**Kick-off: benchtop plate dispenser**

Our dealers sell to small biology labs that still fill microplates with hand pipettes. We will build them an eight-channel peristaltic microplate dispenser. It draws from a bottle and fills a plate column by column, from its own keys or from a computer.

- **Volume and cost:** 500 a year. Works cost at most €1,800, which leaves the dealer his margin.
- **Plates:** ANSI/SLAS 1 and 4, 127.76 x 85.48 mm, wells at 9 or 4.5 mm pitch. Heights run from 14.35 mm to 45 mm deep-well blocks, 0.3 kg full.
- **Speed and dose:** 100 µl into all 96 wells within 20 s. After calibration the channels agree within 5 %.
- **Liquid path:** lab staff change it without tools. It goes through a 30 mm bottle neck and stands autoclaving at 121 °C. Waste leaves by a 6 mm hose.
- **Bench space:** 420 mm wide, 350 mm deep, 250 mm high, hoses and plugs not counted. One person carries it, so 12 kg at most.
- **Connections:** 230 V through an IEC 60320 C14 inlet, 100 W at most, and two nine-pin RS-232 ports. IEC 61010-1 applies. No motor may run while the pump is open.
- **Spills:** 20 ml tipped out on either side of the deck must not reach the drives.
- **Rough hands:** nothing may break under 100 N pressed down on the middle of the plate, on the pump or on any hand control, or under 50 N sideways on whatever carries the nozzles.

We are a small instrument builder with machining and sheet-metal work in house. Two fitters build the whole year's output, so allow six hours an instrument. Any tool we pay for may have one side action at most.

---

Positions are in mm: x from the rear edge forward, y from the middle to the right, heights from the deck.

**What the brief fixes**

1. **Travel.** Eight nozzles at 9 mm pitch fill one column, so a 96-well plate needs 11 steps, 99 mm in all. A 384-well plate also needs the row of nozzles moved 4.5 mm along its own line.
2. **Loads.** The hand loads govern, since a full block weighs only 3 N.

**Fitting a moving plate into 350 mm of depth**

3. **The plate travels left to right.** Front to back, the 148 mm carrier would sweep 148 + 99 = 247 mm ahead of a 162 mm deep cover, which is over 400 mm. Moving the nozzles instead would drag eight liquid lines across the wells. The stage travels 170 mm, from y = 108 to -62. At home it leaves the priming trough open under the nozzles.
4. **The pump hangs from the rear, above the plate's path.** A front leg would stand in that path. The guard's underside is at 133 and a 45 mm block reaches 77.
5. **The base is 10 mm 6061 plate, 380 x 300.** It weighs 3.1 kg before cutting. The same plate in steel would weigh 8.9 kg and use up most of the 12 kg.

**Eight equal doses**

6. **Stretched tubes, no outer track.** A track would need a close gap to every roller, and each tube's wall would change the squeeze. Here each 1 x 2.5 silicone tube is stretched from 42 to 76 mm under four rollers and shuts by its own pull. That pull is about 4.1 mm² x 1.2 MPa = 4.9 N, an estimate to be tested.
7. **Dose.** Stretching thins the bore from 0.785 to 0.43 mm². Four spans of 14.1 mm between rollers then give about 24 µl a turn. At 300 rpm, 100 µl takes 0.8 s, so twelve columns take 10 s and leave 10 s for the steps.
8. **Trim.** The tubes are a matched set, within 5 % of dose. A screw moves each outlet collar 4 mm either way, which trims that channel's dose by an estimated 5 to 7 % each way.
9. **Drive.** If drag slackened one leg of all eight tubes completely, the torque would be 8 x 4.9 N x 14.25 mm = 0.56 N m. The 56 mm stepper holds 1.2 x 1.28/1.8 = 0.85 N m at its set current and should give about 0.6 N m at 300 rpm, a thin margin that is to be tested. It drives 1:1, because a gearbox would add backlash to small doses.
10. **Rotor.** The rollers are one-piece 8 mm stainless bars in sealed 683 bearings. The shaft runs in two 608s, one in the housing and one in the front block. A dowelled top bar holds the two in line.

**Placing the liquid**

11. **Stage.** One size 12 rail carries the plate 116 mm ahead of it. 100 N there gives 11.6 N m, or 970 N on each side of the 12 mm rail, against half of the carriage's 3.72 kN. The 4 mm carrier sees 100 N x 98 mm / 117 mm³ = 84 MPa at its neck. A belt with 20 N available moves well under 1 kg.
12. **Row shift.** An eccentric with 3 mm throw moves the nozzle column. Turns of 48.6° each way give the two row sets. A leadscrew would add a nut and end bearings for 4.5 mm of travel. 0.09 N m gives at least 30 N.
13. **Nozzle height is set by hand.** A fourth motor would cost money and save one setting per plate type. The slider runs on two 8 mm rods and a lever screw locks it. The tips reach 55 mm above the plate's seat.
14. **Arm.** The blade is 5 mm 304. With 50 N sideways, its weakest section is at the rear thumb-screw hole, where 9.5 mm of height is left: 50 N x 86.5 mm / 39.6 mm³ = 109 MPa.

**Keeping liquid, fingers and mains apart**

15. **Spills.** Each of the two groove loops holds about 54 mm² x 494 mm = 27 ml. A splash strip stands behind them, and a gutter behind that drains to the bench.
16. **Interlock.** One Hall switch senses the guard and another the cartridge. Either takes the enable from all three motor drivers.
17. **Wiring.** Every motor and sensor stands still, so no wire flexes. The mains filter sits 62 mm above the deck, on the pump's support. A 24 V, 108 W supply runs without a fan, and the rear panel has 30 vent slots behind the pump motor.

**Making 500 a year**

- **Cover:** PC-ABS, moulded with one slide; the screw holes in its sides and round the keypad are drilled afterwards. A welded steel hood would need hand finishing 500 times.
- **Anchors, saddles, nozzle bar:** moulded PP-GF30, which stands the autoclave. Only the bar needs a slide.
- **Sinker:** moulded in unfilled PVDF, which is heavier than water and stretches round its steel tubes.
- **Supports, pump blocks, nozzle slider:** milled 6061. Bores and dowel holes set the alignment, and no tool has to be paid for.
- **Panels, chassis, guard:** laser-cut steel, folded except for the flat rear panel.
- **Bought:** motors, rails, belt, bearings, supply, sensors, tubes and steel tips.

**Assembly and service**

1. Feet, splash strip, riser and rail go on the base, then the connector panel.
2. The pump's housing, rotor and motor are joined to its support, which is then bolted down from below.
3. Carriage plate, motor, belt and carrier follow, then the nozzle column.
4. Chassis, supply and main board go in, then the front block, latch and top bar.
5. The cover slides on from the front over the finished mechanism. The rear panel closes it.
6. Lever, trough, nozzle holder, cartridge, nozzles and guard go on last.

Shoulders and dowels set the positions, so the fitters align little by eye. To change a cartridge, the user drops the guard off its magnets, releases the outlet anchor, pushes the latch and lifts off the inlet anchor. A thumb screw frees the bar that holds the nozzles.

**Check against the brief**

- **Size:** met. 380 wide, 317 deep from rear connectors to hose tail, 220 high.
- **Mass:** about 10 kg estimated; to be weighed.
- **Plates:** met. The tips clear a 45 mm block by 10 mm.
- **20 s and 5 %:** to be tested. Both depend on the stretched tubes.
- **Liquid path:** tool-free change met. The 20 mm sinker passes the 30 mm neck and the drain tail takes 6 mm hose. Repeated autoclaving is to be tested.
- **Connections:** inlet and ports met. A run should take about 40 W; to be tested, as is IEC 61010-1.
- **Pump interlock:** provided; to be tested.
- **20 ml spill:** to be tested. A groove loop holds 27 ml, but a fast spill can jump it.
- **Hand loads:** carrier and blade hold by the sums above, since 6061-T6 yields at about 275 MPa and 304 at about 205 MPa. 100 N on the pump's front puts 100 N x 112 mm / 139 mm³ = 80 MPa into its 7 mm top bar, and lets the front dip by roughly 3 mm, since bar and support both bend. 100 N on the lever's hub gives about 160 MPa in the brass screw's thread; at the lever's end the twist raises that to about 210 MPa, so it is turned from half-hard bar, which yields at about 310 MPa. 100 N down on the latch's finger end gives 100 N x 18.5 mm / 4 mm³ = 460 MPa at its pin hole. Soft 304 yields at about 205 MPa and would bend, so the latch is cut from quarter-hard 301 stainless, which yields at about 515 MPa. That leaves only a tenth, so before release its 4 mm pin should become a 3 mm one, which leaves more steel beside the hole; whether quarter-hard strip takes the latch's fold has to be tried. Missed at the height lock: it holds an estimated 65 N, so 100 N on the lever pushes the arm down, and over a deep block the tips would hit it. Before release the lock must be changed to hold 100 N plus the arm's weight, and its grip tested. What has to be worked out is how the lever can grip the rod harder without overloading its brass screw. The model still lacks the stronger lock. The rest of the load path, keys and thumb screws included, is to be tested.
- **Cost:** not costed; parts, tools and fitting hours have to be priced against the €1,800. Hand-set height, open-loop motors and milled parts without tooling serve it.
- **Six hours:** to be tested.
- **One side action per tool:** met.

Weak spots still open:

- The stage has no encoder and won't notice lost steps, which would put liquid in the wrong wells. The controller must be made to check its count at the home switch after every plate.
- About 2 mm of liquid stays in the trough below its drain. The trough's floor must rise by those 2 mm.

design.py (build123d, millimetres) builds the pieces and their assembly, and ends with product, the parts list, where each made piece names the folder of its shop programs. Its other words: bodies: what moves as one, the first standing still; joins: how the copies of a body hold; joints: a tree, each at 0 in the pose drawn; after: joints that move first; holds_by: the pair that keeps a setting, or hand, or load; stops: copies that meet at the end of a range; loops: pins that close a linkage; couples: gears, screws, belts and cables; springs: their two ends; cables: drawn only; order: each copy with the way it comes from, and how far; show: about six seconds of the product at work; along: threaded on before the wire is fixed; in_place: wound, tied or threaded where it sits; yearly: how many are made in a year; spec: the ratings, loads, sizes and flows of such a product; turn: leaves its place by turning; aside: pushed off its place meanwhile; drives: what moves each axis; tools: tool points with their payload. Part 1 of 4:

FILE: design.py
"""Eight-channel peristaltic microplate dispenser.

x runs from the rear edge to the front, y from the machine's left to its right, h up from the deck.
"""

import functools
import math

from build123d import *


UP, DOWN, FRONT, REAR, RIGHT, LEFT = (0, 0, 1), (0, 0, -1), (1, 0, 0), (-1, 0, 0), (0, 1, 0), (0, -1, 0)
LOW, HIGH = (Align.CENTER, Align.CENTER, Align.MIN), (Align.CENTER, Align.CENTER, Align.MAX)
SIDES = (-1, 1)

# Threads, screw holes and pins
PITCH = {3: 0.5, 4: 0.7, 5: 0.8, 8: 1.25, 10: 1}
CLEAR = {3: 3.4, 4: 4.5, 5: 5.5}
COUNTERBORE = {3: 6.5, 4: 8, 5: 10}
CLINCH_HOLE = {3: 4.2, 4: 5.4}
SINK_D = 6.3  # countersink for ISO 7046 M3
CAP_HEAD, SET_KEY, NUT = {3: (5.5, 2.5), 4: (7, 3), 5: (8.5, 4)}, {3: 1.5, 4: 2}, {3: (5.5, 2.4), 4: (7, 3.2)}
PAN_HEAD, WASHER, CLINCH_BODY = {3: (5.6, 2.4), 4: (8, 3.1)}, {3: (3.2, 7, 0.5), 4: (4.3, 9, 0.8)}, {3: (6.3, 1.5), 4: (7.9, 2)}
SPRING_WASHER, SEAL_SQUEEZE = (4.6, 7.6, 0.9), 0.2  # DIN 127 M4; the share of its cord that an O-ring gives
TOOTH_WASHER, INSERT = (4.3, 8, 0.5), (5, 6)  # DIN 6798 A M4, pressed flat; heat-set insert M4
SLIP, TIGHT, SNUG = 0.03, 0.02, 0.01  # play of a dowel in its free hole, its grip in the tight one, and the play of a bearing's sliding ring
DOWEL_SLOT = 1  # a dowel that has only one direction left to fix lies in a slot, so much longer than wide
LEAD = 0.4  # lead-in at bores and shaft ends
SHEET, BEND_R = 1.2, 1.2  # steel panels

# Base
BASE_D, BASE_W, BASE_T, BASE_EDGE = 300, 380, 10, 0.5
FOOT_D, FOOT_H, FOOT_SEAT = 15, 8, 2.2
DECK = FOOT_H + BASE_T
FEET = [(x, s * 150) for x in (30, 262) for s in SIDES]
GROOVE_X, GROOVE_Y = (174, 285), (30, 173)  # middle line of each spill groove
GROOVE_BALL, GROOVE_DEEP, GROOVE_R = 16, 5, 8
GUTTER_X, GUTTER, GUTTER_DRAIN, GUTTER_DRAINS = 128.5, (366, 6, 3), 5, (5, 88)  # it takes what passes the splash strip down to the bench

# Cover
COVER_X, COVER_W, COVER_H, WALL, DRAFT = 2, 379, (1, 202), 4, 0.6
COVER_R, COVER_INNER_R, COVER_EDGE_R, COVER_TIP_R, COVER_ROOT_R = 10, 3, 3, 4.5, 1
HEEL_X, CHIN_X, CHIN_H = 150, 162.5, 21
SCALLOP_AT, SCALLOP_R = (168.5, 94), 38
SLOPE_AT, SLOPE = (155.5, 131), 18.5  # a point of the upper front, and its lean
SIDE_SCREW = (119, 13.5)
STAGE_GAP_H = 38  # opening for the plate carrier; it passes over the guides when the cover is drawn off
BOSS_D, BOSS_L, BOSS_WEB = 9, 12, (2, 6.6, 8)  # bosses of the rear screws; thickness, pitch and reach of the webs that tie each to the wall
PAD_H = (87, 97)  # each side wall thickens by the draft up to its boss, and runs out above it
LOCK_SLOT_W = 12  # slot of the lock screw, which narrows upward by the draft
SILL = 4  # the pump's opening reaches so far below the head, so the guard drops past it
TICK_PITCH, TICK, TICK_L = 2, (0.6, 0.4), (4, 7)  # scale of the nozzle height: width and depth, short and long

# Rear panel and connector panel
PANEL_W, PANEL_H, PANEL_R = 370, (1, 197.3), 2.5
PANEL_X = COVER_X + SHEET  # the rear panel's inner face
VENT_AT, VENT, VENT_PITCH, VENT_COUNT = (-102, 140.5), (30, 3), (45, 6), (2, 15)
WINDOW = [(-131.5, 12.5), (-131.5, 96), (-169, 96), (-169, 70), (-182.2, 70), (-182.2, 12.5)]
BOSS_SCREWS = [(0, 192), (-179.5, 81), (179.5, 81)]
ANGLE_SCREWS = [(0, 10), (147, 10)]
CORNER_SCREW = (-155, 6.5)
ROCKER_AT, ROCKER_CUT, ROCKER_RIM, ROCKER_BACK, ROCKER_TILT = (-154.5, 86.5), (19.2, 13), (21, 15, 2), 12.5, 10
PORTS, PORT_POSTS, PORT_SHELL, PORT_BACK = [(-151.5, 69), (-151.5, 52)], 25, (18.6, 9.1, 6.7), 9  # DE-9 to IEC 60807-3
POST_THREAD = (2.85, 0.635)  # 4-40 UNC
FUSE_AT, FUSE_HOLE, FUSE_CAP, FUSE_L = (-173.5, 60.5), 12.7, (15, 5.5), 24
FUSE_RIM = (16, 1.5)
FUSE_FLAT = 11.9  # across the D of its cut-out
INLET_AT, INLET_CUT, INLET_SCREWS = (-157.7, 28.5), (27.5, 20), 40  # C14 to IEC 60320
INLET_RIM, INLET_EAR, INLET_BACK, INLET_PINS = (30, 23, 5), (4, 3), 16, [(-7, -2), (0, 2), (7, -2)]  # line, earth and neutral, seen from outside
TAB, ROCKER_TABS, FUSE_TABS = (0.8, 4.8, 7.5), [(0, 0), (7, 0)], [(-3, 0), (3, 0)]  # push-on tabs of the mains parts
CONNECTOR_Y, CONNECTOR_H, CONNECTOR_STEP = (-184.5, -122), 100, (-172.5, 72.5)
CONNECTOR_X, CONNECTOR_FOOT = 46, 18  # its side wall and foot
CONNECTOR_BOLTS = [(18, -111), (38, -111)]
EARTH_AT, LUG_RING, LUG_BARREL = (34, 24), 0.75, (4.3, 17)  # x and h of the earth stud, and its ring terminals
DECK_EARTH_AT, PANEL_EARTH_AT = (36, -146), (125, 30)  # bare spots for the earth leads of base and rear panel
PUMP_EARTH_AT = (-106, EARTH_AT[1])  # y and h of the earth screw in the pump's support
GROMMET_HOLE, GROMMET_BORE, GROMMET_GROOVE, GROMMET_LIP = 16, 12, 1.5, (21, 2)
MAINS_WAY, SERIAL_WAY = (26, 84), (24, 58)  # x and h of the grommets in the side wall
ANGLE_Y, ANGLE_LEG = (-98, 170), 18
ANGLE_BOLTS = [(14, y) for y in (-88, 72, 160)]
STRIP_X, STRIP_H, STRIP_W, STRIP_FOOT, STRIP_EAR, STRIP_LIP = 150.5, 27, 366.8, 17, 39, 11  # splash strip
STRIP_BOLTS = [(139.5, y) for y in (-160, 0, 160)]

# Pump: x as on the machine, y and z from the rotor's axis
PUMP_Y, PUMP_H = -107, 151
SUPPORT_X, SUPPORT_W = (65, 75), 76
SUPPORT_BOLTS, SUPPORT_DOWELS = (-28, 0, 28), (-14, 14)
BLOCK_W, BLOCK_Z, BLOCK_X, BLOCK_EDGE = 43, (-19, 32), (256, 275), 1
NOSE_W, NOSE_Z, NOSE_L, NOSE_R = 38.6, (-16.8, 29.8), 10, 2  # the step on each block that the guard lies on
HOUSING_X, HOUSING_LOW, HOUSING_STEP = 154, -25, 128
HOUSING_BOLTS = [(s * 16, t * 19.5) for s in SIDES for t in SIDES]
SPIGOT_D, SPIGOT_L, THROAT_D, SHOULDER_D = 30, 3, 23, 18
CAVITY_X, CAVITY_W, CAVITY_TOP, CAVITY_R = (89, 136), 31, 22, 8.5
BEARING_D, BEARING_W, BEARING_TRACK, BALL_SHARE, BALL_PLAY = 22, 7, 12.5, 0.2, 0.02  # 608
WAVE_WASHER, WAVE_HIGH, SHIM = (17.8, 21.6, 0.3), 1.2, (16, 21.9, 0.3)  # behind the front bearing
LEDGE_Y, LEDGE_Z, LEDGE_R, LEDGE_LIP = 10, 12, 3.2, 1.5  # seats of the tube anchors, and the lip of the right ones
MAGNET_D, MAGNET_T, MAGNET_Y = 6, 3, -6
PROBE, PROBE_Y, PROBE_SCREW_X, PROBE_GAP = (23, 8, 4), 12.6, 148, 0.7  # guard sensor, and its gap to the guard's magnet
BARREL, BARREL_AT, BARREL_PLAY, BARREL_WAY = (4, 15), (13.3, 17.5), (0.1, 0.3), 3.2  # cartridge sensor: its y and z, its room, the hole of its lead
BAR_T, BAR_W, BAR_SPINE, BAR_X, BAR_EDGE = 7, 44.5, 14, (138.2, 275.5), 0.7
BAR_STEP = (186, 10)  # the spine is wider on the right, behind this x
BAR_SCREWS = [(x, s * 15.5) for x in (145, 268.5) for s in SIDES]
BAR_DOWELS = [(x, s * 6) for x in (149, 262) for s in SIDES]
BAR_MARK_X, BAR_MARK = 224, (1.6, 3)
GUARD_X, GUARD_TOP = (HOUSING_X + 0.5, 254.5), 29.3
GUARD_NOTCH, GUARD_RIGHT_TOP, LINE_EXIT = (192, 11), 10, (184, -37)  # ways for the anchors' handles and the liquid lines
LATCH_T, LATCH_Y, LATCH_TAB, LATCH_LIP, LATCH_TRAVEL = 2, (-12, 7), -34, (25, 6.2), 3.5  # height of the lip
LATCH_PLAY, LATCH_GUIDE, LATCH_FREE = 0.1, 0.05, 1  # under it, at its ground front edge and guide pin, and at its free rear end
LATCH_Z = NOSE_Z[1] + LATCH_PLAY
LATCH_PIN, LATCH_PIN_Z = (250, -15.5), 20
GUIDE_PIN, GUIDE_PIN_L = (LATCH_PIN[0], 4), 6  # it runs in a slot of the front block, in line with tab and spring
SPRING_D, SPRING_WIRE, SPRING_FREE, SPRING_Z, SPRING_SEAT_Y = 4, 0.4, 18, 26.4, 0
ROTOR_X, SHAFT_D, SHAFT_X, SHAFT_FLAT = 205, 8, (92, 254.5), 0.5
DISC_D, DISC_T, DISC_GAP, DISC_BOSS = 30, 6, 68, (11.5, 2)
ROLLERS, ROLLER_D, ROLLER_R, ROLLER_PLAY = 4, 8, 10, 0.3
JOURNAL_D, JOURNAL_SEAT, JOURNAL_L, JOURNAL_COLLAR, JOURNAL_RELIEF = 3, 7, 3, (4.2, 0.5), (5.5, 0.6)  # 683
CROSS_PIN_D, CROSS_PIN_L = 3, 26
INDEX_X, INDEX_D, INDEX_T, INDEX_HUB, INDEX_NOTCH = 120, 28, 1.5, (16, 8), (3.2, 5)
COUPLING_X, COUPLING_D, COUPLING_L = 77, 20, 25
CHANNELS, TUBE_D, TUBE_BORE, TUBE_PITCH, TUBE_HOLE = 8, 2.5, 1, 8, 2.7
TUBE_R = ROLLER_R + ROLLER_D / 2 + TUBE_D / 2 - TUBE_BORE  # the rollers shut the bore
TUBE_STOP, TUBE_FREE = (5, 2), 42  # the collar on each leg of a pump tube, and the slack length between the two
TUBE_SLOT, TUBE_SEAT, STOP_SEAT = 2.2, 2.5, (5.2, 1.5)  # the slot that a stretched tube slips through, the floor under a collar, its recess
ANCHOR_DRAFT, SHUT_DRAFT = 1, 3  # of the cartridge's mouldings, and where steel shuts on steel
ANCHOR_L, ANCHOR_Y, ANCHOR_RIB, ANCHOR_R = 98, (-5, 4), (2.4, 10), 1  # inlet anchor, from its tubes
ANCHOR_PINS, ANCHOR_HOLE, ANCHOR_PIN_DEEP = 89, 3.3, 5
ANCHOR_TAB_X, ANCHOR_TAB = -27, (22, 20, 3)  # its finger tab
ANCHOR_POSTS = ((ANCHOR_RIB[0] - ANCHOR_L) / 2, 35.5)  # the latch lies over these; the front end is low and passes under the latch's pin
OUTLET_FOOT, OUTLET_CUP, OUTLET_Y, OUTLET_WALL = (101, 7, 3.5), (72, 11.5), (-3.85, 13, 31), (3.4, 2.5)  # outlet anchor: its sides and its top
OUTLET_MAGNET, OUTLET_BOSS, MAGNET_SEAT = (3, 4), (6.4, 6.3), (3.2, 1.5)  # on its rear foot, 13 mT at the cartridge sensor; the seat and its floor
CUP_R = (3, 1.2)  # round of the cup's top edge, outside and inside
STAKE_HOLE, STAKE_COLLAR = 2, 4.4  # what stays open over the magnet, and the collar that is melted down onto it
SADDLE_W, SADDLE_Y, SADDLE_BOSS, SADDLE_TRIM, SADDLE_PLAY = 7.6, (-3.6, 9.8), (3, 6), 4, 0.35
OUTLET_H = 2 * SADDLE_TRIM + SADDLE_BOSS[1] + OUTLET_WALL[1]
TENSION_Y, TENSION_D, TENSION_L, TENSION_PILOT = 6.2, 2.9, 16, 2.3
LINE_SLOT = (3, 1)  # width of each outlet line's slot, and how far it lets the line lean over
SINKER_AT, SINKER_D, SINKER_H, SINKER_R = (GROOVE_X[0], -148), 20, 15.5, 5.5  # it is parked across the spill groove, and drips into it
SINKER_WALL, SINKER_FLOOR, SINKER_FEET, SINKER_DRAIN = 2.5, 3, (2, 2.5, 8), 3  # its feet: thickness, height, and the gap between them
CANNULA_D, CANNULA_HOLE, SINKER_TUBE_L = 1.6, 1.55, 21  # the steel tubes that each line's ends are pushed over, and their seat in plastic
CANNULA_COLLAR = (3, 1)  # it carries the load, so the plastic's grip may relax

# Plate stage
PLATE = (85.48, 127.76, 14.35)  # microplate to ANSI/SLAS 1-2004
WELL_PITCH, WELL_COLUMNS = 9, 12  # ANSI/SLAS 4-2004
NEST, NEST_X = (86, 128.3), 228
STAGE_Y, STAGE_TRAVEL = 108, 170
RAIL_W, RAIL_H, RAIL_PITCH, RAIL_SINK, CARRIAGE_H, CARRIAGE_L, CARRIAGE_HOLES = 12, 8, 25, 4.5, 13, 45.4, 20  # size 12 miniature rail
RAIL_X, RAIL_L, RAIL_HOLES = 112, 220, 9
RAIL_Y = STAGE_Y - STAGE_TRAVEL / 2
RISER, RISER_LIP = (24, 244, 10), 2
RISER_BOLTS, RISER_DOWELS = (-87.5, -37.5, 37.5, 87.5), (-62.5, 62.5)
BUFFER_D, BUFFER_STUD, BUFFER_Y = 10, 8, 115.5
CARRIAGE_W, SHOULDER = 27, (4.5, 2)  # width and height of the edges that rails and carriages are set against
TABLE_X, TABLE_W, TABLE_T = (77, RAIL_X + CARRIAGE_W / 2 + SHOULDER[0]), 44, 5  # carriage plate
TABLE_DOWELS = [(RAIL_X, s * 17.5) for s in SIDES]
PULLEY_ROOM = (98, 8)  # x to which plate and carrier are cut back, and by how much, so that the buffer stops them well short of the pulley
TABLE_H = RISER[2] + CARRIAGE_H
CARRIER_H, CARRIER_T, CARRIER_NECK, CARRIER_CUT = TABLE_H + TABLE_T, 4, (99, 134), (14, 48, 70)
GUIDE_LEG, GUIDE_W, GUIDE_T, GUIDE_LEAD, GUIDE_SCREW = 26, 10, 5, 1, 18
GUIDE_RELIEF = (1.2, 2.5)  # place and radius of the room for a plate's corner
BELT_X, BELT_W, BELT_PITCH, BELT_BACK, BELT_LAND, BELT_SEAT = 88, 6, 2, 0.376, 0.254, 0.6  # GT2
PULLEY_Y, IDLER_Y, PULLEY_TEETH = 140, -100, 20
PULLEY_R = PULLEY_TEETH * BELT_PITCH / (2 * math.pi)
PULLEY_H = CARRIER_H - BELT_SEAT + BELT_BACK + PULLEY_R
PULLEY_FACE, PULLEY_FLANGE, PULLEY_HUB = 7, (16, 1), 7
IDLER_W, IDLER_SPACER, IDLER_RACE = 10, 8, 8
CLAMP, CLAMP_SCREWS, CLAMP_TEETH, CLAMP_GROOVE = (21, 18, 3), 14, 8, (8, 1.5, 0.75)
BRACKET_X, BRACKET_T, BRACKET_W, BRACKET_FOOT, BRACKET_TOP = 74, 2, 74, 36, 58
BRACKET_BOLTS = [(52, PULLEY_Y + s * 28) for s in SIDES]
FORK, FORK_EAR, FORK_SLOT, FORK_SCREWS = (24, 8, 12), 3, (6, 6.5), 18  # light barrier
STAGE_FLAG = (87, -12)  # x of the vane, and y of the beam from the carriage's middle at home
VANE_Y, VANE_H, VANE_FOOT, VANE_SCREWS = (-22, -10), 16, (-4, 7), [(80.5, -18.5), (80.5, -7.5)]  # it stays in the beam up to the buffer
TROUGH_X, TROUGH_W, TROUGH_H, TROUGH_WALL, TROUGH_FLOOR, DRAIN_H = (153, 290), 36, 24, 6, 8, 12  # its rear end lies under the splash strip's lip
TROUGH_PINS, TROUGH_PIN_HOLE, TROUGH_GRIP = (182, 272), (4.3, 4.5, 12), (262, 12, 2.5)
DRAIN_L, DRAIN_SEAL = 22, (10, 1.5)  # the front wall, as thick as the tail's thread is long, and the O-ring under the tail

# Nozzle column
POST_Y, POST_X, POST_H = (30, 40), (22, 48, 75, 124), (28, 48, 140)  # column support
POST_BOLTS, POST_DOWELS = (28, 69), (38, 59)
SHIFT, ROW_SHIFT = 3, WELL_PITCH / 4  # to each side: the eccentric's throw, and the two row sets of a 384-well plate
ROW_TURN = math.degrees(math.asin(ROW_SHIFT / SHIFT))
SHIFT_RAIL_AT, SHIFT_RAIL_L, SHIFT_RAIL_HOLES = (92, 120), 60, 3
CAM_AT, CAM_BEARING, CAM_HUB = (66, 80), (12, 21, 5), (14, 11.5)  # 6801
CAM_BORE_L = 10.3
SHIFT_FORK_AT, LEAD_HOLE_AT, LEAD_HOLE_D = (102, 82), (114, 77.5), 12  # the light barrier, and the way of its lead and plug
COLUMN_X, COLUMN_H, COLUMN_T, COLUMN_REBATE = (53, 122), (52, 152), 6, 1
COLUMN_Y = POST_Y[0] - CARRIAGE_H - COLUMN_T
RODS, ROD_D, BUSH_D, BUSH_L = (83, 109), 8, 10, 10
SLIDER_X, SLIDER_Y, SLIDER_H = (66, COLUMN_X[1]), (-12, 10), 36
PLUNGER, PLUNGER_NOSE, PLUNGER_OUT = (8, 22), (3.5, 3), 1.5  # its pin, half pressed in, drags on the rear rod with 24 N
END_X, END_T, END_SCREWS, END_DOWEL = (73, COLUMN_X[1]), 12, (91.5, 100.5), 117.5
LIFT = (-1, 39)  # nozzle height, from 2 over a standard plate
ARM_H = COLUMN_H[0] + END_T - LIFT[0] + SLIDER_H / 2  # middle of the slider and the blade
BLADE_Y, BLADE_T, BLADE_W, BLADE_X = -10, 5, 26, (68, 166, 180, 276)
BLADE_PLAY = 0.3  # at each cut edge in the slider's seat, since the dowels set the blade
BLADE_SCREWS, BLADE_DOWELS = [(96, s * 7) for s in SIDES], [(74, 7), (118, 7)]
LOCK_THREAD, LOCK_D, LOCK_TIP, LOCK_L = 13, 8, 5, 56
LEVER_HUB, LEVER_L, LEVER_END, LEVER_T, LEVER_FREE = 17, 42, 10, 8, 60  # the last is the turn that frees the arm
LEVER_SWING = math.degrees(math.atan2(BLADE_W / 2, BLADE_Y) - math.asin(LEVER_END / 2 / math.hypot(BLADE_W / 2, BLADE_Y)))  # until it meets the blade
HOLDER, HOLDER_Z, HOLDER_SCREWS, HOLDER_CLAMP_Z = (100, 20, 22), -21, [(NEST_X + s * 43.5, -6) for s in SIDES], -16
HOLDER_DOWEL, HOLDER_DOWEL_OUT, PLASTIC_GRIP = (NEST_X, HOLDER_SCREWS[0][1]), 3.5, 0.05
COMB, COMB_HEAD, COMB_R, COMB_PLAY = (75, 10, 25), (83, 8), 3.2, 0.1  # nozzle bar
COMB_RAIL, COMB_RUNG, COMB_GUIDE = 2.5, 2.5, 1.7  # its walls, and the nozzles' holes in its head
NOZZLE_L, NOZZLE_OUT, NOZZLE_TAPER = 50, 10.5, 3  # the second is how far it stands out below the bar
NOZZLE_JET = (0.33, 0.7, 2)  # bore, outside, length: at 300 rpm the jet leaves at 1.3 m/s or more, and breaks off cleanly
COMB_Z = HOLDER_Z + HOLDER[2] - COMB[2]
NOZZLES = [(k - (CHANNELS - 1) / 2) * WELL_PITCH for k in range(CHANNELS)]
TUBES = [(k - (CHANNELS - 1) / 2) * TUBE_PITCH for k in range(CHANNELS)]

# Stepper motors: side, length, screw square and hole, pilot and its height, shaft and its length, end caps, corner; NEMA 23, 17 and 14
PUMP_MOTOR = dict(side=56.4, length=56, screws=47.14, hole=(5.1, 5), pilot=38.1, boss=1.6, shaft=6.35, reach=21, caps=(5, 14), corner=4)
STAGE_MOTOR = dict(side=42.3, length=40, screws=31, hole=(3, 4.5), pilot=22, boss=2, shaft=5, reach=24, caps=(8, 9), corner=4.5)
SHIFT_MOTOR = dict(side=35, length=34, screws=26, hole=(3, 4), pilot=22, boss=2, shaft=5, reach=22, caps=(7, 8), corner=4)
MOTOR_FLAT = (0.5, 15)

# Electrics
CHASSIS_X, CHASSIS_T, CHASSIS_Y, CHASSIS_H, CHASSIS_LEG = 44, 1.5, (-74, 172), 184, 20
CHASSIS_GAP, CHASSIS_CUT = (26, 46, 34), (98, 62)  # room for the column support and the stage motor
CHASSIS_BOLTS = [(58, -58), (58, -10), (32, 55), (32, 89)]
SUPPLY, SUPPLY_AT, SUPPLY_SCREWS, SUPPLY_STEP, TERMINAL_PITCH = (129, 97, 30), (-24, 74), (105, 77), 17, 9.5
FILTER_AT, FILTER, FILTER_SCREWS = (-94, 62), (36, 28, 20), 46  # y and h on the rear of the pump's support, above any spill
FILTER_EARTH = (-15, 0)  # the earth tab on its can
BOARD_T, STANDOFF_L = 1.6, 8
MAIN_AT, MAIN, MAIN_HOLES = (110, 118), (120, 100), [(s * 55, t * 45) for s in SIDES for t in SIDES]
MAIN_X = CHASSIS_X + CHASSIS_T - STANDOFF_L
MOTOR_PLUGS = [(36, 44), (4, 44), (-28, 44)]  # pump, row shift, stage
SENSOR_PLUGS = [(u, -44) for u in (-40, -27, -14, -1, 12)]  # stage home, shift home, rotor index, guard, cartridge
SERIAL_PLUGS, POWER_PLUG, RIBBON_PLUG = [(27, -44), (40, -44)], (52, 2), (-52, -10)
PLUG_PITCH, PLUG, POWER_PLUG_BODY, RIBBON_PLUG_BODY = 2.5, (4.9, 5.75, 9.8), (7.9, 8.5, 14), (28, 8.9, 14)  # XH, VH and IDC, mated
SERIAL_PLUG_BODY = (7.9, 4.5, 8)  # PH, mated: no sensor's lead fits it
POWER_PINS = (3.96, 1.7)  # pitch and holes of the VH header
MAINS_D, MOTOR_D, SENSOR_D, SERIAL_D, RIBBON_T, LOOM_X = 2.4, 4, 2.5, 3, 1, 8.5  # cables, and their lane behind the supply
CLIP_W, CLIP_T, CLIP_SCREW, CLIP_END, CLIP_SIZES = 10, 1.2, 8, 5, (3, 6)  # P-clips: band, from loop to screw, from screw to end, cables
DECK_CLIP_AT, SUPPORT_CLIP_H = (69.5, 82), 94  # where they hold the sensors' leads
KEYPAD_AT, KEYPAD, KEYPAD_T, KEYPAD_R, KEYPAD_PLAY = (104, 165.5), (148, 56), 1.5, 4, 0.3
OVERLAY_T, OVERLAY_LAP = 0.125, 4  # a closed film over keys, lamps and display, and over the seam round the key plate
SPACER_T = 0.5  # under the film: room for a key's travel of 0.25 and a stem that is 0.2 low
SPACER_WINDOW = [(-66, -20), (68, -20), (68, 15), (-7, 15), (-7, -2), (-66, -2)]  # the film is free for 9 round each key
KEYPAD_WINDOW, KEYPAD_STUDS = (132, 50), [(s * 70, t * 20) for s in SIDES for t in SIDES]
KEY_BOARD, KEY_HOLES = (128, 46), [(u, t * 19) for u in (-60, 0, 60) for t in SIDES]
KEY_PITCH, KEY_HOLE, LAMP_D, LAMP_V = 10, 8, 3.2, -3
COLUMN_KEYS = [((k - (WELL_COLUMNS - 1) / 2) * KEY_PITCH, -11) for k in range(WELL_COLUMNS)]
FUNCTION_KEYS = [(u, 6) for u in (2, 12, 22, 32, 42, 57)]  # down, up, mode, prime, start, and stop apart from them
DISPLAY_AT, DISPLAY, KEY_PLUG = (-30, 11.5), (50.3, 19, 8), (30, 16.5)


def facing(way, *points, across=None):
    """A place at each point, with its z along way."""
    return [Location(Plane(p, x_dir=across or (RIGHT if abs(way[0]) > 0.9 else FRONT), z_dir=way)) for p in points]


def square(pitch, middle=(0, 0)):
    return [(middle[0] + s * pitch / 2, middle[1] + t * pitch / 2) for s in SIDES for t in SIDES]


def row(count, pitch):
    return [(k - (count - 1) / 2) * pitch for k in range(count)]


def block(xs, ys, zs, mode=Mode.ADD):
    """A box between two values of x, y and z."""
    with Locations((min(xs), min(ys), min(zs))):
        return Box(*(abs(b - a) for a, b in (xs, ys, zs)), align=(Align.MIN,) * 3, mode=mode)


def half(size):
    return (-size / 2, size / 2)


def tapped(d, depth, spare=3):
    """A blind thread, drilled some pitches deeper."""
    Hole(d / 2, depth)
    Hole((d - PITCH[d]) / 2, depth + spare * PITCH[d])


def bored(d, depth=None):
    """A seat with its lead-in."""
    Hole(d / 2, depth)
    Cone(d / 2, d / 2 + LEAD, LEAD, align=HIGH, mode=Mode.SUBTRACT)


def reamed(d, depth=None):
    """A dowel's or shaft's hole; a blind one is drilled deeper than it is reamed."""
    bored(d, depth)
    if depth:
        Hole(round(d - 0.2, 1) / 2, depth + 0.6)


def slotted(d, depth):
    """A dowel's slot along x, with its lead-in; it fits across only."""
    with BuildPart() as slot:
        with BuildSketch(Plane.XY.offset(-LEAD)) as plan:
            SlotCenterToCenter(DOWEL_SLOT, d)
        extrude(plan.sketch, amount=LEAD - depth)
        extrude(plan.sketch, amount=LEAD, taper=-45)
    add(slot.part, mode=Mode.SUBTRACT)


def dowel_pair(places, d, depth, through=False):
    """A hole and a slot for two dowels whose line runs along x: they go in whatever their pitch errs."""
    with Locations(places[0]):
        reamed(d + SLIP, None if through else depth)
    with Locations(places[1]):
        slotted(d + SLIP, depth)


def folded(a, b, t, r):
    """The section of a square fold: its outer corner at the origin, its legs a along x and b along y."""
    with BuildSketch() as section:
        Polygon((0, 0), (a, 0), (a, t), (t, t), (t, b), (0, b), align=None)
        fillet(section.vertices().sort_by_distance((t, t, 0))[0], r)
        fillet(section.vertices().sort_by_distance((0, 0, 0))[0], r + t)
    return section.sketch


def fold(corner, leg_a, a, leg_b, b, along, length, t=SHEET, r=BEND_R):
    """Adds a fold whose outer corner runs from corner along a way; its legs point along leg_a and leg_b."""
    extrude(Plane(corner, x_dir=leg_a, z_dir=Vector(leg_a).cross(Vector(leg_b))) * folded(a, b, t, r), amount=length, dir=along)


def turned(*outline):
    """Adds a round body from its outline of (radius, z), about z."""
    revolve(Plane.XZ * Face(Wire.make_polygon([(r, z, 0) for r, z in outline])), Axis.Z)


def slope_x(h):
    return SLOPE_AT[0] - (h - SLOPE_AT[1]) * math.tan(math.radians(SLOPE))


SLOPE_OUT = (math.cos(math.radians(SLOPE)), 0, math.sin(math.radians(SLOPE)))
KEYPAD_FACE = Location(Plane((slope_x(KEYPAD_AT[1]), *KEYPAD_AT), x_dir=RIGHT, z_dir=SLOPE_OUT))
SIDE_Y = COVER_W / 2 - (SIDE_SCREW[0] - COVER_X) * math.tan(math.radians(DRAFT))  # the cover's side at its screw
SUPPORT_MID, POST_MID = sum(SUPPORT_X) / 2, sum(POST_Y) / 2
STAGE_FORK_AT = (STAGE_FLAG[0], STAGE_Y + STAGE_FLAG[1])
CLIP_REACH = [d / 2 + CLIP_SCREW for d in CLIP_SIZES]
DECK_CLIP_SCREW = (DECK_CLIP_AT[0], DECK_CLIP_AT[1] - CLIP_REACH[0])


# ---- Base and housing


def groove_path(side):
    with BuildSketch() as loop:
        with Locations((sum(GROOVE_X) / 2, side * sum(GROOVE_Y) / 2)):
            RectangleRounded(GROOVE_X[1] - GROOVE_X[0], GROOVE_Y[1] - GROOVE_Y[0], GROOVE_R)
    return loop.wire()


def make_base():
    with BuildPart() as base:
        block((0, BASE_D), half(BASE_W), (-BASE_T, 0))
        fillet(base.edges().filter_by(Axis.Z), 1.5)
        chamfer(base.faces().sort_by(Axis.Z)[-1].edges(), BASE_EDGE)
        for side in SIDES:  # spill grooves
            with BuildSketch(Plane.XZ.offset(-side * sum(GROOVE_Y) / 2)) as section:
                with Locations((GROOVE_X[1], GROOVE_BALL / 2 - GROOVE_DEEP)):
                    Circle(GROOVE_BALL / 2)
                with Locations((GROOVE_X[1], 0.2)):
                    Rectangle(2 * GROOVE_BALL, GROOVE_BALL, align=(Align.CENTER, Align.MIN), mode=Mode.SUBTRACT)
            sweep(path=groove_path(side), mode=Mode.SUBTRACT)
        # All holes lie under the cover or the trough
        with Locations(*CONNECTOR_BOLTS, *ANGLE_BOLTS, *STRIP_BOLTS, *CHASSIS_BOLTS, *BRACKET_BOLTS, DECK_EARTH_AT, DECK_CLIP_SCREW,
                       *[(RAIL_X, RAIL_Y + y) for y in RISER_BOLTS]):
            Hole(4 / 2)
        with Locations(*[(STAGE_FORK_AT[0] + x, STAGE_FORK_AT[1]) for x in half(FORK_SCREWS)]):
            Hole(3 / 2)
        with BuildSketch():
            with Locations((GUTTER_X, 0)):
                SlotOverall(*GUTTER[:2], rotation=90)
        extrude(amount=-GUTTER[2], mode=Mode.SUBTRACT)
        with Locations(*[(GUTTER_X, y) for y in row(*GUTTER_DRAINS)]):
            Hole(GUTTER_DRAIN / 2)
        with Locations(*BASE_DOWELS):
            reamed(4 - TIGHT, 6)
        with Locations(*facing(DOWN, *[(x, y, -BASE_T) for x, y in UPRIGHT_BOLTS])):
            CounterBoreHole(CLEAR[5] / 2, COUNTERBORE[5] / 2, 5.5)
        with Locations(*facing(DOWN, *[(x, y, -BASE_T) for x, y in FEET])):
            tapped(3, 6.6, spare=2)
    return base.part


UPRIGHT_BOLTS = [(SUPPORT_MID, PUMP_Y + y) for y in SUPPORT_BOLTS] + [(x, POST_MID) for x in POST_BOLTS]
BASE_DOWELS = ([(SUPPORT_MID, PUMP_Y + y) for y in SUPPORT_DOWELS] + [(x, POST_MID) for x in POST_DOWELS]
               + [(RAIL_X, RAIL_Y + y) for y in RISER_DOWELS] + [(x, 0) for x in TROUGH_PINS])


def cover_profile(inset):
    """The cover from the side: heel, chin, scallop and sloping face."""
    lean, top = inset / math.cos(math.radians(SLOPE)), COVER_H[1] + WALL
    with BuildSketch(Plane.XZ) as profile:
        Polygon((0, -WALL), (HEEL_X - inset - 2, -WALL), (CHIN_X - inset, CHIN_H), (CHIN_X - inset, SCALLOP_AT[1]),
                (slope_x(SCALLOP_AT[1]) - lean, SCALLOP_AT[1]), (slope_x(top) - lean, top), (0, top), align=None)
        with Locations(SCALLOP_AT):
            Circle(SCALLOP_R + inset, mode=Mode.SUBTRACT)
        fillet([v for v in profile.vertices() if 0 < v.Y < COVER_H[1]], COVER_INNER_R if inset else COVER_TIP_R)
    return profile.sketch


def drafted(ys, hs, radius=0, top_only=False):
    """A prism from the cover's rim forward; it narrows by the draft, so the mould's core leaves it to the rear."""
    with BuildPart() as prism:
        with BuildSketch(Plane.YZ.offset(COVER_X)):
            with Locations((sum(ys) / 2, sum(hs) / 2)):
                Rectangle(ys[1] - ys[0], hs[1] - hs[0])
        extrude(amount=CHIN_X + WALL, taper=DRAFT)
        if radius:
            fillet([e for e in prism.edges() if abs(e.tangent_at(0).X) > 0.9 and (e.center().Z > sum(hs) / 2 or not top_only)], radius)
    return prism.part


def front_edges(body, inset):
    """Where the cover's front meets its sides and top."""
    front = [e for e in body.edges() if min(v.X for v in e.vertices()) > SIDE_SCREW[0] and e.center().Z > WALL]
    return [e for e in front if abs(e.center().Y) > COVER_W / 2 - 2 * COVER_R or e.center().Z > COVER_H[1] - WALL - inset]


def key_recess():
    """The key plate lies flush in it; its walls flare forward, the way the mould opens."""
    lean = KEYPAD_T * math.tan(math.radians(SLOPE))
    with BuildPart() as recess:
        with BuildSketch(Plane(KEYPAD_FACE).offset(-KEYPAD_T)):
            RectangleRounded(KEYPAD[0] + 2 * KEYPAD_PLAY, KEYPAD[1] + 2 * KEYPAD_PLAY, KEYPAD_R)
        extrude(amount=KEYPAD_T + lean, taper=-SLOPE - 2)
    return recess.part


def height_scale():
    """Ticks in the scallop, which the blade's lower edge is read against."""
    low = ARM_H - BLADE_W / 2 + LIFT[0]
    with BuildPart() as ticks:
        with BuildSketch(Plane.YZ.offset(SCALLOP_AT[0])):
            for k in range((LIFT[1] - LIFT[0]) // TICK_PITCH + 1):
                with Locations((BLADE_Y - BLADE_T - 2.5, low + k * TICK_PITCH)):
                    Rectangle(TICK_L[k % 5 == 0], TICK[0], align=(Align.MAX, Align.CENTER))
        extrude(amount=-2 * SCALLOP_R)
        with Locations((SCALLOP_AT[0], 0, SCALLOP_AT[1])):
            Cylinder(SCALLOP_R + TICK[1], COVER_W, rotation=(90, 0, 0), mode=Mode.INTERSECT)
    return ticks.part


BOSS_PLACES = [facing(FRONT, (PANEL_X, y, h), across=across)[0] for (y, h), across in zip(BOSS_SCREWS, (RIGHT, UP, DOWN))]
BOSS_END = Plane(Pos(PANEL_X + BOSS_L, 0, COVER_H[1]) * Rot(0, 90 + DRAFT, 0))


def screw_bosses():
    """Each carries an insert for the rear panel. It stands off the wall on two webs, so it leaves no sink mark outside."""
    web, pitch, reach = BOSS_WEB
    with BuildPart() as boss:
        with BuildSketch():
            Circle(BOSS_D / 2)
        extrude(amount=BOSS_L, taper=-DRAFT)
        with BuildSketch():
            with GridLocations(pitch, 1, 2, 1):
                Rectangle(web, reach, align=(Align.CENTER, Align.MIN))
        extrude(amount=BOSS_L, taper=-DRAFT)
        Hole(CLEAR[4] / 2)
        with Locations(*facing(DOWN, (0, 0, 0))):
            Hole(INSERT[0] / 2, INSERT[1] + 0.5)
    with BuildPart() as bosses:
        with Locations(*BOSS_PLACES):
            add(boss.part)
        split(bisect_by=BOSS_END, keep=Keep.BOTTOM)
    return bosses.part


def side_pad(side):
    """It gives the side wall its draft downward, the way that the mould's slide leaves the room ahead of the boss."""
    crest, end = PAD_H
    wall = Pos(COVER_X, side * (COVER_W / 2 - WALL)) * Rot(0, 0, -side * DRAFT)
    with BuildPart() as pad:
        with BuildSketch(Plane(wall * Plane.YZ.location)):
            Polygon((0, 0), (-side * crest * math.tan(math.radians(DRAFT)), crest), (0, end), (side * WALL / 2, crest), align=None)
        extrude(amount=CHIN_X)
        split(bisect_by=BOSS_END)
    return pad.part


def lock_slot(low, high, radius=0):
    """It is drafted both forward and upward: the slide for the top boss draws down through it."""
    width = LOCK_SLOT_W + 2 * (COVER_H[1] - low) * math.tan(math.radians(DRAFT))
    with BuildPart() as slot:
        with BuildSketch(Plane.YZ.offset(COVER_X)) as section:
            with Locations((0, (low + high) / 2)):
                Trapezoid(width, high - low, 90 - DRAFT)
            if radius:
                fillet(section.vertices(), radius)
        extrude(amount=CHIN_X + WALL, taper=DRAFT)
    return slot.part


@functools.cache
def cover_outside():
    with BuildPart() as body:
        add(drafted(half(COVER_W), COVER_H, COVER_R, top_only=True))
        extrude(cover_profile(0), amount=COVER_W, both=True, mode=Mode.INTERSECT)
        fillet(front_edges(body, 0), COVER_EDGE_R)
        add(key_recess(), mode=Mode.SUBTRACT)
        add(height_scale(), mode=Mode.SUBTRACT)
    return body.part


@functools.cache
def cover_inside():
    """The room in the cover, with the openings of its front."""
    grow = (SLOPE_AT[0] - COVER_X) * math.tan(math.radians(DRAFT))  # what the draft takes on the way to the front
    opening = lambda ys, hs, r: drafted((ys[0] - grow, ys[1] + grow), (hs[0] - grow, hs[1] + grow), r)
    slot_low = ARM_H + LIFT[0] - BLADE_W / 2 - 1.5
    with BuildPart() as room:
        add(drafted(half(COVER_W - 2 * WALL), (-WALL, COVER_H[1] - WALL), COVER_INNER_R, top_only=True))
        extrude(cover_profile(WALL), amount=COVER_W, both=True, mode=Mode.INTERSECT)
        fillet(front_edges(room, WALL), COVER_ROOT_R)
        # Openings for carrier, pump, latch, blade, lock screw and key board; the whole pump head passes through
        add(drafted(half(COVER_W - 2 * WALL), (-WALL, STAGE_GAP_H + grow)))
        add(opening([PUMP_Y + y for y in half(BAR_W + 2)], (PUMP_H + BLOCK_Z[0] - SILL, PUMP_H + BLOCK_Z[1] + BAR_T + 1), 1.5))
        add(opening((PUMP_Y + LATCH_TAB - 1, PUMP_Y + LATCH_LIP[0] + 1), (PUMP_H + LATCH_Z - 1, PUMP_H + LATCH_Z + LATCH_LIP[1] + 1), 1.5))
        add(opening((BLADE_Y - BLADE_T - 1, BLADE_Y + 1), (slot_low, ARM_H + LIFT[1] + BLADE_W / 2 + 1.5), 1.5))
        add(lock_slot(slot_low - grow, ARM_H + LIFT[1] + LOCK_D / 2 + 1.5 + grow, 3))
        add(opening([KEYPAD_AT[0] + y for y in half(KEYPAD_WINDOW[0])], [KEYPAD_AT[1] + v * SLOPE_OUT[0] for v in half(KEYPAD_WINDOW[1])], 1.5))
        add([side_pad(s) for s in SIDES], mode=Mode.SUBTRACT)
        add(screw_bosses(), mode=Mode.SUBTRACT)
    return room.part


def make_cover():
    with BuildPart() as cover:
        add(cover_outside())
        add(cover_inside(), mode=Mode.SUBTRACT)
        for s in SIDES:
            with Locations(*facing((0, s, 0), (SIDE_SCREW[0], s * SIDE_Y, SIDE_SCREW[1]))):
                CounterSinkHole(CLEAR[3] / 2, SINK_D / 2, WALL + 1, 90)
        with Locations(*[KEYPAD_FACE * Pos(u, v) for u, v in KEYPAD_STUDS]):
            Hole(CLEAR[3] / 2, WALL + 1)
    return cover.part


def make_rear_panel():
    with BuildPart() as panel:
        with BuildSketch(Plane.YZ.offset(COVER_X)):
            with Locations((0, sum(PANEL_H) / 2)):
                RectangleRounded(PANEL_W, PANEL_H[1] - PANEL_H[0], PANEL_R)
            with Locations(VENT_AT), GridLocations(*VENT_PITCH, *VENT_COUNT):
                SlotOverall(*VENT, mode=Mode.SUBTRACT)
            with BuildSketch(mode=Mode.SUBTRACT) as window:
                Polygon(*WINDOW, align=None)
                fillet(window.vertices(), 1.5)
            with Locations(*BOSS_SCREWS, *ANGLE_SCREWS, CORNER_SCREW):
                Circle(CLEAR[4] / 2, mode=Mode.SUBTRACT)
            with Locations(PANEL_EARTH_AT):  # a flush stud under the rating plate
                Circle(4 / 2, mode=Mode.SUBTRACT)
        extrude(amount=SHEET)
    return panel.part


def dee(width, height, radius):
    """The outline of a D-subminiature shell; width at its wide side."""
    lean = height * math.tan(math.radians(10))
    with BuildSketch() as shell:
        Polygon((-width / 2 + lean, -height / 2), (width / 2 - lean, -height / 2), (width / 2, height / 2), (-width / 2, height / 2), align=None)
        fillet(shell.vertices(), radius)
    return shell.sketch


def fuse_section(play):
    """The D that keeps the fuse holder from turning with its cap."""
    with BuildSketch() as section:
        Circle(FUSE_HOLE / 2 - play)
        with Locations((0, FUSE_FLAT - FUSE_HOLE / 2 - play)):
            Rectangle(FUSE_HOLE, FUSE_HOLE, align=(Align.CENTER, Align.MIN), mode=Mode.SUBTRACT)
    return section.sketch


def make_connector_panel():
    wall_y, step = CONNECTOR_Y[1], SHEET + BEND_R
    with BuildPart() as panel:
        fold((PANEL_X, wall_y, 2 * step), LEFT, 2 * step, FRONT, CONNECTOR_X - PANEL_X, UP, CONNECTOR_H - 2 * step)
        fold((PANEL_X + 2 * step, wall_y - SHEET, 0), RIGHT, CONNECTOR_FOOT, UP, 3 * step, FRONT, CONNECTOR_X - PANEL_X - 2 * step)
        with BuildSketch(Plane.YZ.offset(PANEL_X)):
            Polygon((wall_y - 2 * step, 0), (wall_y - 2 * step, CONNECTOR_H), (CONNECTOR_STEP[0], CONNECTOR_H), CONNECTOR_STEP,
                    (CONNECTOR_Y[0], CONNECTOR_STEP[1]), (CONNECTOR_Y[0], 0), align=None)
            with Locations(ROCKER_AT):
                Rectangle(*ROCKER_CUT, mode=Mode.SUBTRACT)
            with Locations(*PORTS):
                add(dee(19.8, 10, 2.5), mode=Mode.SUBTRACT)
                with GridLocations(PORT_POSTS, 1, 2, 1):
                    Circle(3.2 / 2, mode=Mode.SUBTRACT)
            with Locations(FUSE_AT):
                add(fuse_section(0), mode=Mode.SUBTRACT)
            with Locations(INLET_AT):
                RectangleRounded(*INLET_CUT, 2, mode=Mode.SUBTRACT)
                with GridLocations(INLET_SCREWS, 1, 2, 1):
                    Circle(CLINCH_HOLE[3] / 2, mode=Mode.SUBTRACT)
            with Locations(CORNER_SCREW):
                Circle(CLINCH_HOLE[4] / 2, mode=Mode.SUBTRACT)
        extrude(amount=SHEET, dir=FRONT)
        with Locations(*CONNECTOR_BOLTS):
            Hole(CLEAR[4] / 2, 2 * SHEET)
        with Locations(*facing(RIGHT, (EARTH_AT[0], wall_y, EARTH_AT[1]))):
            Hole(4 / 2, 2 * SHEET)
        with Locations(*facing(RIGHT, *[(x, wall_y, h) for x, h in (MAINS_WAY, SERIAL_WAY)])):
            Hole(GROMMET_HOLE / 2, 2 * SHEET)
    return panel.part


def make_rear_angle():
    with BuildPart() as angle:
        fold((PANEL_X, ANGLE_Y[0], 0), FRONT, ANGLE_LEG, UP, ANGLE_LEG, RIGHT, ANGLE_Y[1] - ANGLE_Y[0])
        with Locations(*ANGLE_BOLTS):
            Hole(CLEAR[4] / 2, 2 * SHEET)
        with Locations(*facing(REAR, *[(PANEL_X, y, h) for y, h in ANGLE_SCREWS])):
            Hole(CLINCH_HOLE[4] / 2, 2 * SHEET)
    return angle.part

def make_splash_strip():
    """It keeps spills from the rail, and its lip keeps fingers out; the cover's side screws go into its ears."""
    step = SHEET + BEND_R
    with BuildPart() as strip:
        fold((STRIP_X, 2 * step - STRIP_W / 2, 0), REAR, STRIP_FOOT, UP, STRIP_H - 2 * step, RIGHT, STRIP_W - 4 * step)
        fold((STRIP_X - SHEET, 2 * step - STRIP_W / 2, STRIP_H), FRONT, STRIP_LIP, DOWN, 3 * step, RIGHT, STRIP_W - 4 * step)
        for s in SIDES:
            fold((STRIP_X, s * STRIP_W / 2, 2 * step), (0, -s, 0), 3 * step, REAR, STRIP_EAR, UP, STRIP_H - 4 * step)
            with Locations(*facing((0, s, 0), (SIDE_SCREW[0], s * STRIP_W / 2, SIDE_SCREW[1]))):
                Hole(CLINCH_HOLE[3] / 2, 2 * SHEET)
        with Locations(*STRIP_BOLTS):
            Hole(CLEAR[4] / 2, 2 * SHEET)
    return strip.part


SUPPLY_HOLES = [(SUPPLY_AT[0] + s * SUPPLY_SCREWS[1] / 2, SUPPLY_AT[1] + t * SUPPLY_SCREWS[0] / 2) for s in SIDES for t in SIDES]
MAIN_POSTS = [(MAIN_AT[0] - u, MAIN_AT[1] + v) for u, v in MAIN_HOLES]


def make_chassis():
    """It carries the supply and the main board on its rear face."""
    t, (y0, y1), (gap0, gap1, gap_h), (cut_y, cut_h) = CHASSIS_T, CHASSIS_Y, CHASSIS_GAP, CHASSIS_CUT
    with BuildPart() as chassis:
        with BuildSketch(Plane.YZ.offset(CHASSIS_X)) as wall:
            Polygon((y0, 3 * t), (gap0, 3 * t), (gap0, gap_h), (gap1, gap_h), (gap1, 3 * t), (cut_y, 3 * t), (cut_y, cut_h), (y1, cut_h),
                    (y1, CHASSIS_H - 3 * t), (y0, CHASSIS_H - 3 * t), align=None)
            fillet([v for v in wall.vertices() if 3 * t < v.Y <= cut_h], 3)
            with Locations(*SUPPLY_HOLES):
                Circle(CLEAR[3] / 2, mode=Mode.SUBTRACT)
            with Locations(*MAIN_POSTS):
                Circle(CLINCH_HOLE[3] / 2, mode=Mode.SUBTRACT)
        extrude(amount=t, dir=FRONT)
        fold((CHASSIS_X, y0, 0), FRONT, CHASSIS_LEG, UP, 3 * t, RIGHT, gap0 - y0, t, t)
        fold((CHASSIS_X + t, gap1, 0), REAR, CHASSIS_LEG, UP, 3 * t, RIGHT, cut_y - gap1, t, t)
        fold((CHASSIS_X, y0, CHASSIS_H), FRONT, 7 * t, DOWN, 3 * t, RIGHT, y1 - y0, t, t)  # stiffens the top edge
        with Locations(*CHASSIS_BOLTS):
            Hole(CLEAR[4] / 2, 2 * t)
    return chassis.part


# ---- Pump


def make_pump_support():
    """It has an earth lead of its own and is not anodised, so the screws of motor, housing and filter bear on bare metal."""
    x0, x1 = SUPPORT_X
    with BuildPart() as support:
        block(SUPPORT_X, half(SUPPORT_W), (-PUMP_H, BLOCK_Z[1]))
        chamfer(support.edges().filter_by(Axis.X).group_by(Axis.Z)[-1], 4)
        with Locations(*facing(FRONT, (x1, 0, 0))):
            bored(SPIGOT_D + SLIP)
        with Locations(*facing(REAR, (x0, 0, 0))):  # pilot of the NEMA 23 flange
            bored(PUMP_MOTOR["pilot"] + 0.1, 2.5)
        with Locations(*facing(REAR, *[(x0, y, z) for y, z in square(PUMP_MOTOR["screws"])], (x0, PUMP_EARTH_AT[0] - PUMP_Y, PUMP_EARTH_AT[1] - PUMP_H))):
            Hole(4 / 2)
        with Locations(*facing(REAR, *[(x0, y, z) for y, z in HOUSING_BOLTS])):
            CounterBoreHole(CLEAR[4] / 2, COUNTERBORE[4] / 2, 4.5)
        with Locations(*facing(REAR, (x0, IDLER_Y - PUMP_Y, PULLEY_H - PUMP_H))):
            Hole(5 / 2)
        with Locations(*facing(REAR, *[(x0, FILTER_AT[0] - PUMP_Y, FILTER_AT[1] + h - PUMP_H) for h in half(FILTER_SCREWS)])):
            Hole(3 / 2)
        with Locations(*facing(RIGHT, (SUPPORT_MID, SUPPORT_W / 2, SUPPORT_CLIP_H - CLIP_REACH[1] - PUMP_H))):
            tapped(4, 8)
        with Locations(*facing(DOWN, *[(SUPPORT_MID, y, -PUMP_H) for y in SUPPORT_BOLTS])):
            tapped(5, 13)
        dowel_pair(facing(DOWN, *[(SUPPORT_MID, y, -PUMP_H) for y in SUPPORT_DOWELS], across=RIGHT), 4, 5)
    return support.part


def pump_nose(x, way):
    """Adds the step on a pump block's inner face at x: it holds a bearing, the guard and one end of each tube anchor.

    The inlet anchor goes on pins and the outlet anchor behind a lip, so the cartridge fits one way only.
    """
    tip, groove = x + way * NOSE_L, NOSE_W / 2 - LEDGE_LIP - LEDGE_Y
    with BuildPart() as nose:
        block((x, tip), half(NOSE_W), NOSE_Z)
        fillet(nose.edges().filter_by(Axis.X).group_by(Axis.Z)[0], NOSE_R)
        for side, width, z in ((-1, NOSE_W, LEDGE_Z), (1, NOSE_W, LEDGE_Z + LEDGE_LIP), (1, groove, LEDGE_Z)):
            with BuildSketch(Plane.XY.offset(z)):
                with Locations((x + way * NOSE_W / 2, side * (LEDGE_Y + width / 2))):
                    RectangleRounded(NOSE_W, width, LEDGE_R)
            extrude(amount=NOSE_W, mode=Mode.SUBTRACT)
    add(nose.part)
    with Locations((ROTOR_X - way * ANCHOR_PINS / 2, -TUBE_R, LEDGE_Z)):
        reamed(3 - TIGHT, ANCHOR_PIN_DEEP)
    with Locations(*facing(DOWN, (x + way * NOSE_L / 2, MAGNET_Y, NOSE_Z[0]))):
        Hole(MAGNET_D / 2 + 0.05, MAGNET_T)
    with Locations(*[(a, b, BLOCK_Z[1]) for a, b in BAR_SCREWS if way * (a - ROTOR_X) < 0]):
        tapped(4, 9)
    dowel_pair(facing(UP, *[(a, b, BLOCK_Z[1]) for a, b in BAR_DOWELS if way * (a - ROTOR_X) < 0], across=RIGHT), 3, 5)


BEARING_X = DISC_GAP / 2 + DISC_T + DISC_BOSS[1]  # from the rotor's middle to each 608
PROBE_Z = NOSE_Z[0] + MAGNET_T + PROBE_GAP + PROBE[2]
BARREL_X = HOUSING_X - BARREL_PLAY[1] - BARREL[1]
GUIDE_PIN_Z = LATCH_Z + LATCH_T - GUIDE_PIN_L


def make_pump_housing():
    x0, tip = SUPPORT_X[1], HOUSING_X + NOSE_L
    with BuildPart() as housing:
        block((x0, HOUSING_STEP), half(BLOCK_W), (HOUSING_LOW, BLOCK_Z[1]))
        block((x0, HOUSING_X), half(BLOCK_W), (NOSE_Z[0], BLOCK_Z[1]))
        pump_nose(HOUSING_X, 1)
        with Locations(*facing(REAR, (x0, 0, 0))):
            Cylinder(SPIGOT_D / 2, SPIGOT_L, align=LOW)
        chamfer(housing.edges().group_by(Axis.X)[0], LEAD)
        with BuildSketch(Plane.XY.offset(CAVITY_TOP)):  # room for coupling and index disc, open below
            with Locations((sum(CAVITY_X) / 2, 0)):
                RectangleRounded(CAVITY_X[1] - CAVITY_X[0], CAVITY_W, CAVITY_R)
        extrude(amount=HOUSING_LOW - CAVITY_TOP, mode=Mode.SUBTRACT)
        with BuildSketch(Plane.XY.offset(PROBE_Z)):  # channel of the guard sensor
            with Locations((HOUSING_STEP, PROBE_Y)):
                SlotOverall(2 * (tip - HOUSING_STEP), PROBE[1] + 0.4, align=(Align.MIN, Align.CENTER))
        extrude(amount=HOUSING_LOW - PROBE_Z, mode=Mode.SUBTRACT)
        with Locations(*facing(DOWN, (PROBE_SCREW_X, PROBE_Y, PROBE_Z))):
            tapped(3, 5.5)
        with Locations(*facing(FRONT, (tip, *BARREL_AT))):  # seat of the cartridge sensor, and its lead's way into the room
            Hole((BARREL[0] + BARREL_PLAY[0]) / 2, tip - BARREL_X)
            Hole(BARREL_WAY / 2, tip - CAVITY_X[1] + CAVITY_R)
        with Locations(*facing(DOWN, *[(INDEX_X + x, 0, CAVITY_TOP) for x in half(FORK_SCREWS)])):
            Hole(3 / 2)
        with Locations(*facing(REAR, (x0 - SPIGOT_L, 0, 0))):
            Hole(THROAT_D / 2, CAVITY_X[0] + CAVITY_R - x0 + SPIGOT_L)
        with Locations(*facing(REAR, *[(x0, y, z) for y, z in HOUSING_BOLTS])):
            tapped(4, 8)
        with Locations(*facing(FRONT, (tip, 0, 0))):
            Hole(SHOULDER_D / 2, tip - CAVITY_X[1] + CAVITY_R)
            bored(BEARING_D + SNUG, tip - ROTOR_X + BEARING_X + BEARING_W)
    return housing.part


def make_pump_block():
    tip = BLOCK_X[0] - NOSE_L
    with BuildPart() as front:
        block(BLOCK_X, half(BLOCK_W), BLOCK_Z)
        fillet(front.edges().filter_by(Axis.X), BLOCK_EDGE / 2)
        chamfer(front.faces().sort_by(Axis.X)[-1].edges(), BLOCK_EDGE / 2 - 0.1)
        pump_nose(BLOCK_X[0], -1)
        with Locations(*facing(REAR, (tip, 0, 0))):  # seat of the front bearing
            bored(BEARING_D + SNUG, ROTOR_X + BEARING_X + BEARING_W + WAVE_HIGH + SHIM[2] - tip)
        with Locations(*facing(LEFT, (LATCH_PIN[0], -LEDGE_Y, SPRING_Z))):
            Hole(SPRING_D / 2 + 0.15, LEDGE_Y + SPRING_SEAT_Y)
        with BuildSketch(Plane.XY.offset(GUIDE_PIN_Z - 0.5)):  # slot of the latch's guide pin; its end is the stop
            with Locations((GUIDE_PIN[0], GUIDE_PIN[1] - 2 + LEDGE_Y / 2)):
                SlotOverall(LEDGE_Y, 4 + LATCH_GUIDE, rotation=90)
        extrude(amount=GUIDE_PIN_L, mode=Mode.SUBTRACT)
    return front.part


def make_top_bar():
    (x0, x1), w, spine = BAR_X, BAR_W / 2, BAR_SPINE / 2
    with BuildPart() as bar:
        with BuildSketch(Plane.XY.offset(BLOCK_Z[1])) as plan:
            Polygon((x0, -w), (HOUSING_X, -w), (HOUSING_X, -spine), (BLOCK_X[0], -spine), (BLOCK_X[0], -w), (x1, -w), (x1, w), (BLOCK_X[0], w),
                    (BLOCK_X[0], spine), (BAR_STEP[0] + 4, spine), BAR_STEP, (HOUSING_X, BAR_STEP[1]), (HOUSING_X, w), (x0, w), align=None)
            fillet([v for v in plan.vertices() if abs(v.Y) < w], 2.2)
            fillet([v for v in plan.vertices() if abs(v.Y) > w - 0.01], 1.2)
        extrude(amount=BAR_T)
        chamfer(bar.faces().sort_by(Axis.Z)[-1].edges(), BAR_EDGE)
        with Locations(*[(x, y, BLOCK_Z[1] + BAR_T) for x, y in BAR_SCREWS]):
            CounterBoreHole(CLEAR[4] / 2, COUNTERBORE[4] / 2, 4.5)
        with Locations(*facing(DOWN, *[(x, y, BLOCK_Z[1]) for x, y in BAR_DOWELS])):
            reamed(3 - TIGHT, 4)
        with Locations((BAR_MARK_X, -spine, BLOCK_Z[1])):  # index mark for the cartridge
            Cylinder(BAR_MARK[0] / 2, BAR_MARK[1], align=LOW, mode=Mode.SUBTRACT)
    return bar.part


def make_guard():
    (x0, x1), w, low = GUARD_X, NOSE_W / 2 + 0.2 + SHEET, NOSE_Z[0] - SHEET
    with BuildPart() as guard:
        fold((x0, -w, low), RIGHT, w, UP, GUARD_TOP - low, FRONT, x1 - x0)
        fold((x0, w, low), LEFT, w, UP, GUARD_RIGHT_TOP - low, FRONT, x1 - x0)
        with BuildSketch(Plane.XZ):
            with Locations(GUARD_NOTCH):
                RectangleRounded(x1 - x0, NOSE_W, 3, align=(Align.MAX, Align.MIN))
        extrude(amount=NOSE_W, mode=Mode.SUBTRACT)
    return guard.part


LATCH_X = (HOUSING_X + LATCH_FREE, BLOCK_X[0] - LATCH_GUIDE)


def make_latch(spare=0):
    """A slide under the top bar: it lies over the inlet anchor until a finger pushes its tab. Its front arm alone guides it.

    spare: grinding stock on its front edge.
    """
    x0, x1, x2, (y0, y1), root = LATCH_X[0], BLOCK_X[0] - NOSE_L, LATCH_X[1] + spare, LATCH_Y, LATCH_LIP[0] - 3 * LATCH_T
    with BuildPart() as latch:
        with BuildSketch(Plane.XY.offset(LATCH_Z)) as plan:
            Polygon((x0, y0), (x1, y0), (x1, LATCH_TAB), (x2, LATCH_TAB), (x2, root), (x1, root), (x1, y1), (x0, y1), align=None)
            fillet([v for v in plan.vertices() if v.Y < root - 1], 1)
            with Locations(LATCH_PIN, GUIDE_PIN):
                Circle((4 - TIGHT) / 2, mode=Mode.SUBTRACT)
        extrude(amount=LATCH_T)
        fold((x1, LATCH_LIP[0], LATCH_Z), LEFT, 3 * LATCH_T, UP, LATCH_LIP[1], FRONT, x2 - x1, LATCH_T, LATCH_T)
    return latch.part


SPRING_L = SPRING_SEAT_Y - LATCH_PIN[1] - 2


def make_latch_spring():
    with BuildPart() as spring:
        Cylinder(SPRING_D / 2, SPRING_L, align=LOW)
        Hole(SPRING_D / 2 - SPRING_WIRE)
    return spring.part


PIN_TURN = 180 / ROLLERS  # the cross pins pass between the rollers
PIN_WAY = (math.cos(math.radians(PIN_TURN)), math.sin(math.radians(PIN_TURN)), 0)
INDEX_SCREW_Z = INDEX_T + INDEX_HUB[1] / 2
FLAT_Z = INDEX_X - INDEX_T / 2 + INDEX_SCREW_Z - ROTOR_X
SHAFT_STEP = -BEARING_X - BEARING_W - 1


def make_rotor_shaft():
    """Along z, with the rotor's middle at the origin. Its tail is relieved, so the rear bearing slides freely up to its seat."""
    (rear, front), r, tail, lead = (x - ROTOR_X for x in SHAFT_X), SHAFT_D / 2, (SHAFT_D - SLIP) / 2, 2 * LEAD
    with BuildPart() as shaft:
        turned((0, rear), (tail - lead, rear), (tail, rear + lead), (tail, SHAFT_STEP), (r, SHAFT_STEP), (r, front - lead), (r - lead, front), (0, front))
        with Locations(*facing(FRONT, *[(0, 0, z) for z in half(DISC_GAP + DISC_T)], across=UP)):
            Hole(CROSS_PIN_D / 2)
        with Locations((SHAFT_D - SHAFT_FLAT, 0, FLAT_Z)):  # flat for the index disc's screw
            Box(SHAFT_D, SHAFT_D, INDEX_HUB[1], mode=Mode.SUBTRACT)
    return shaft.part
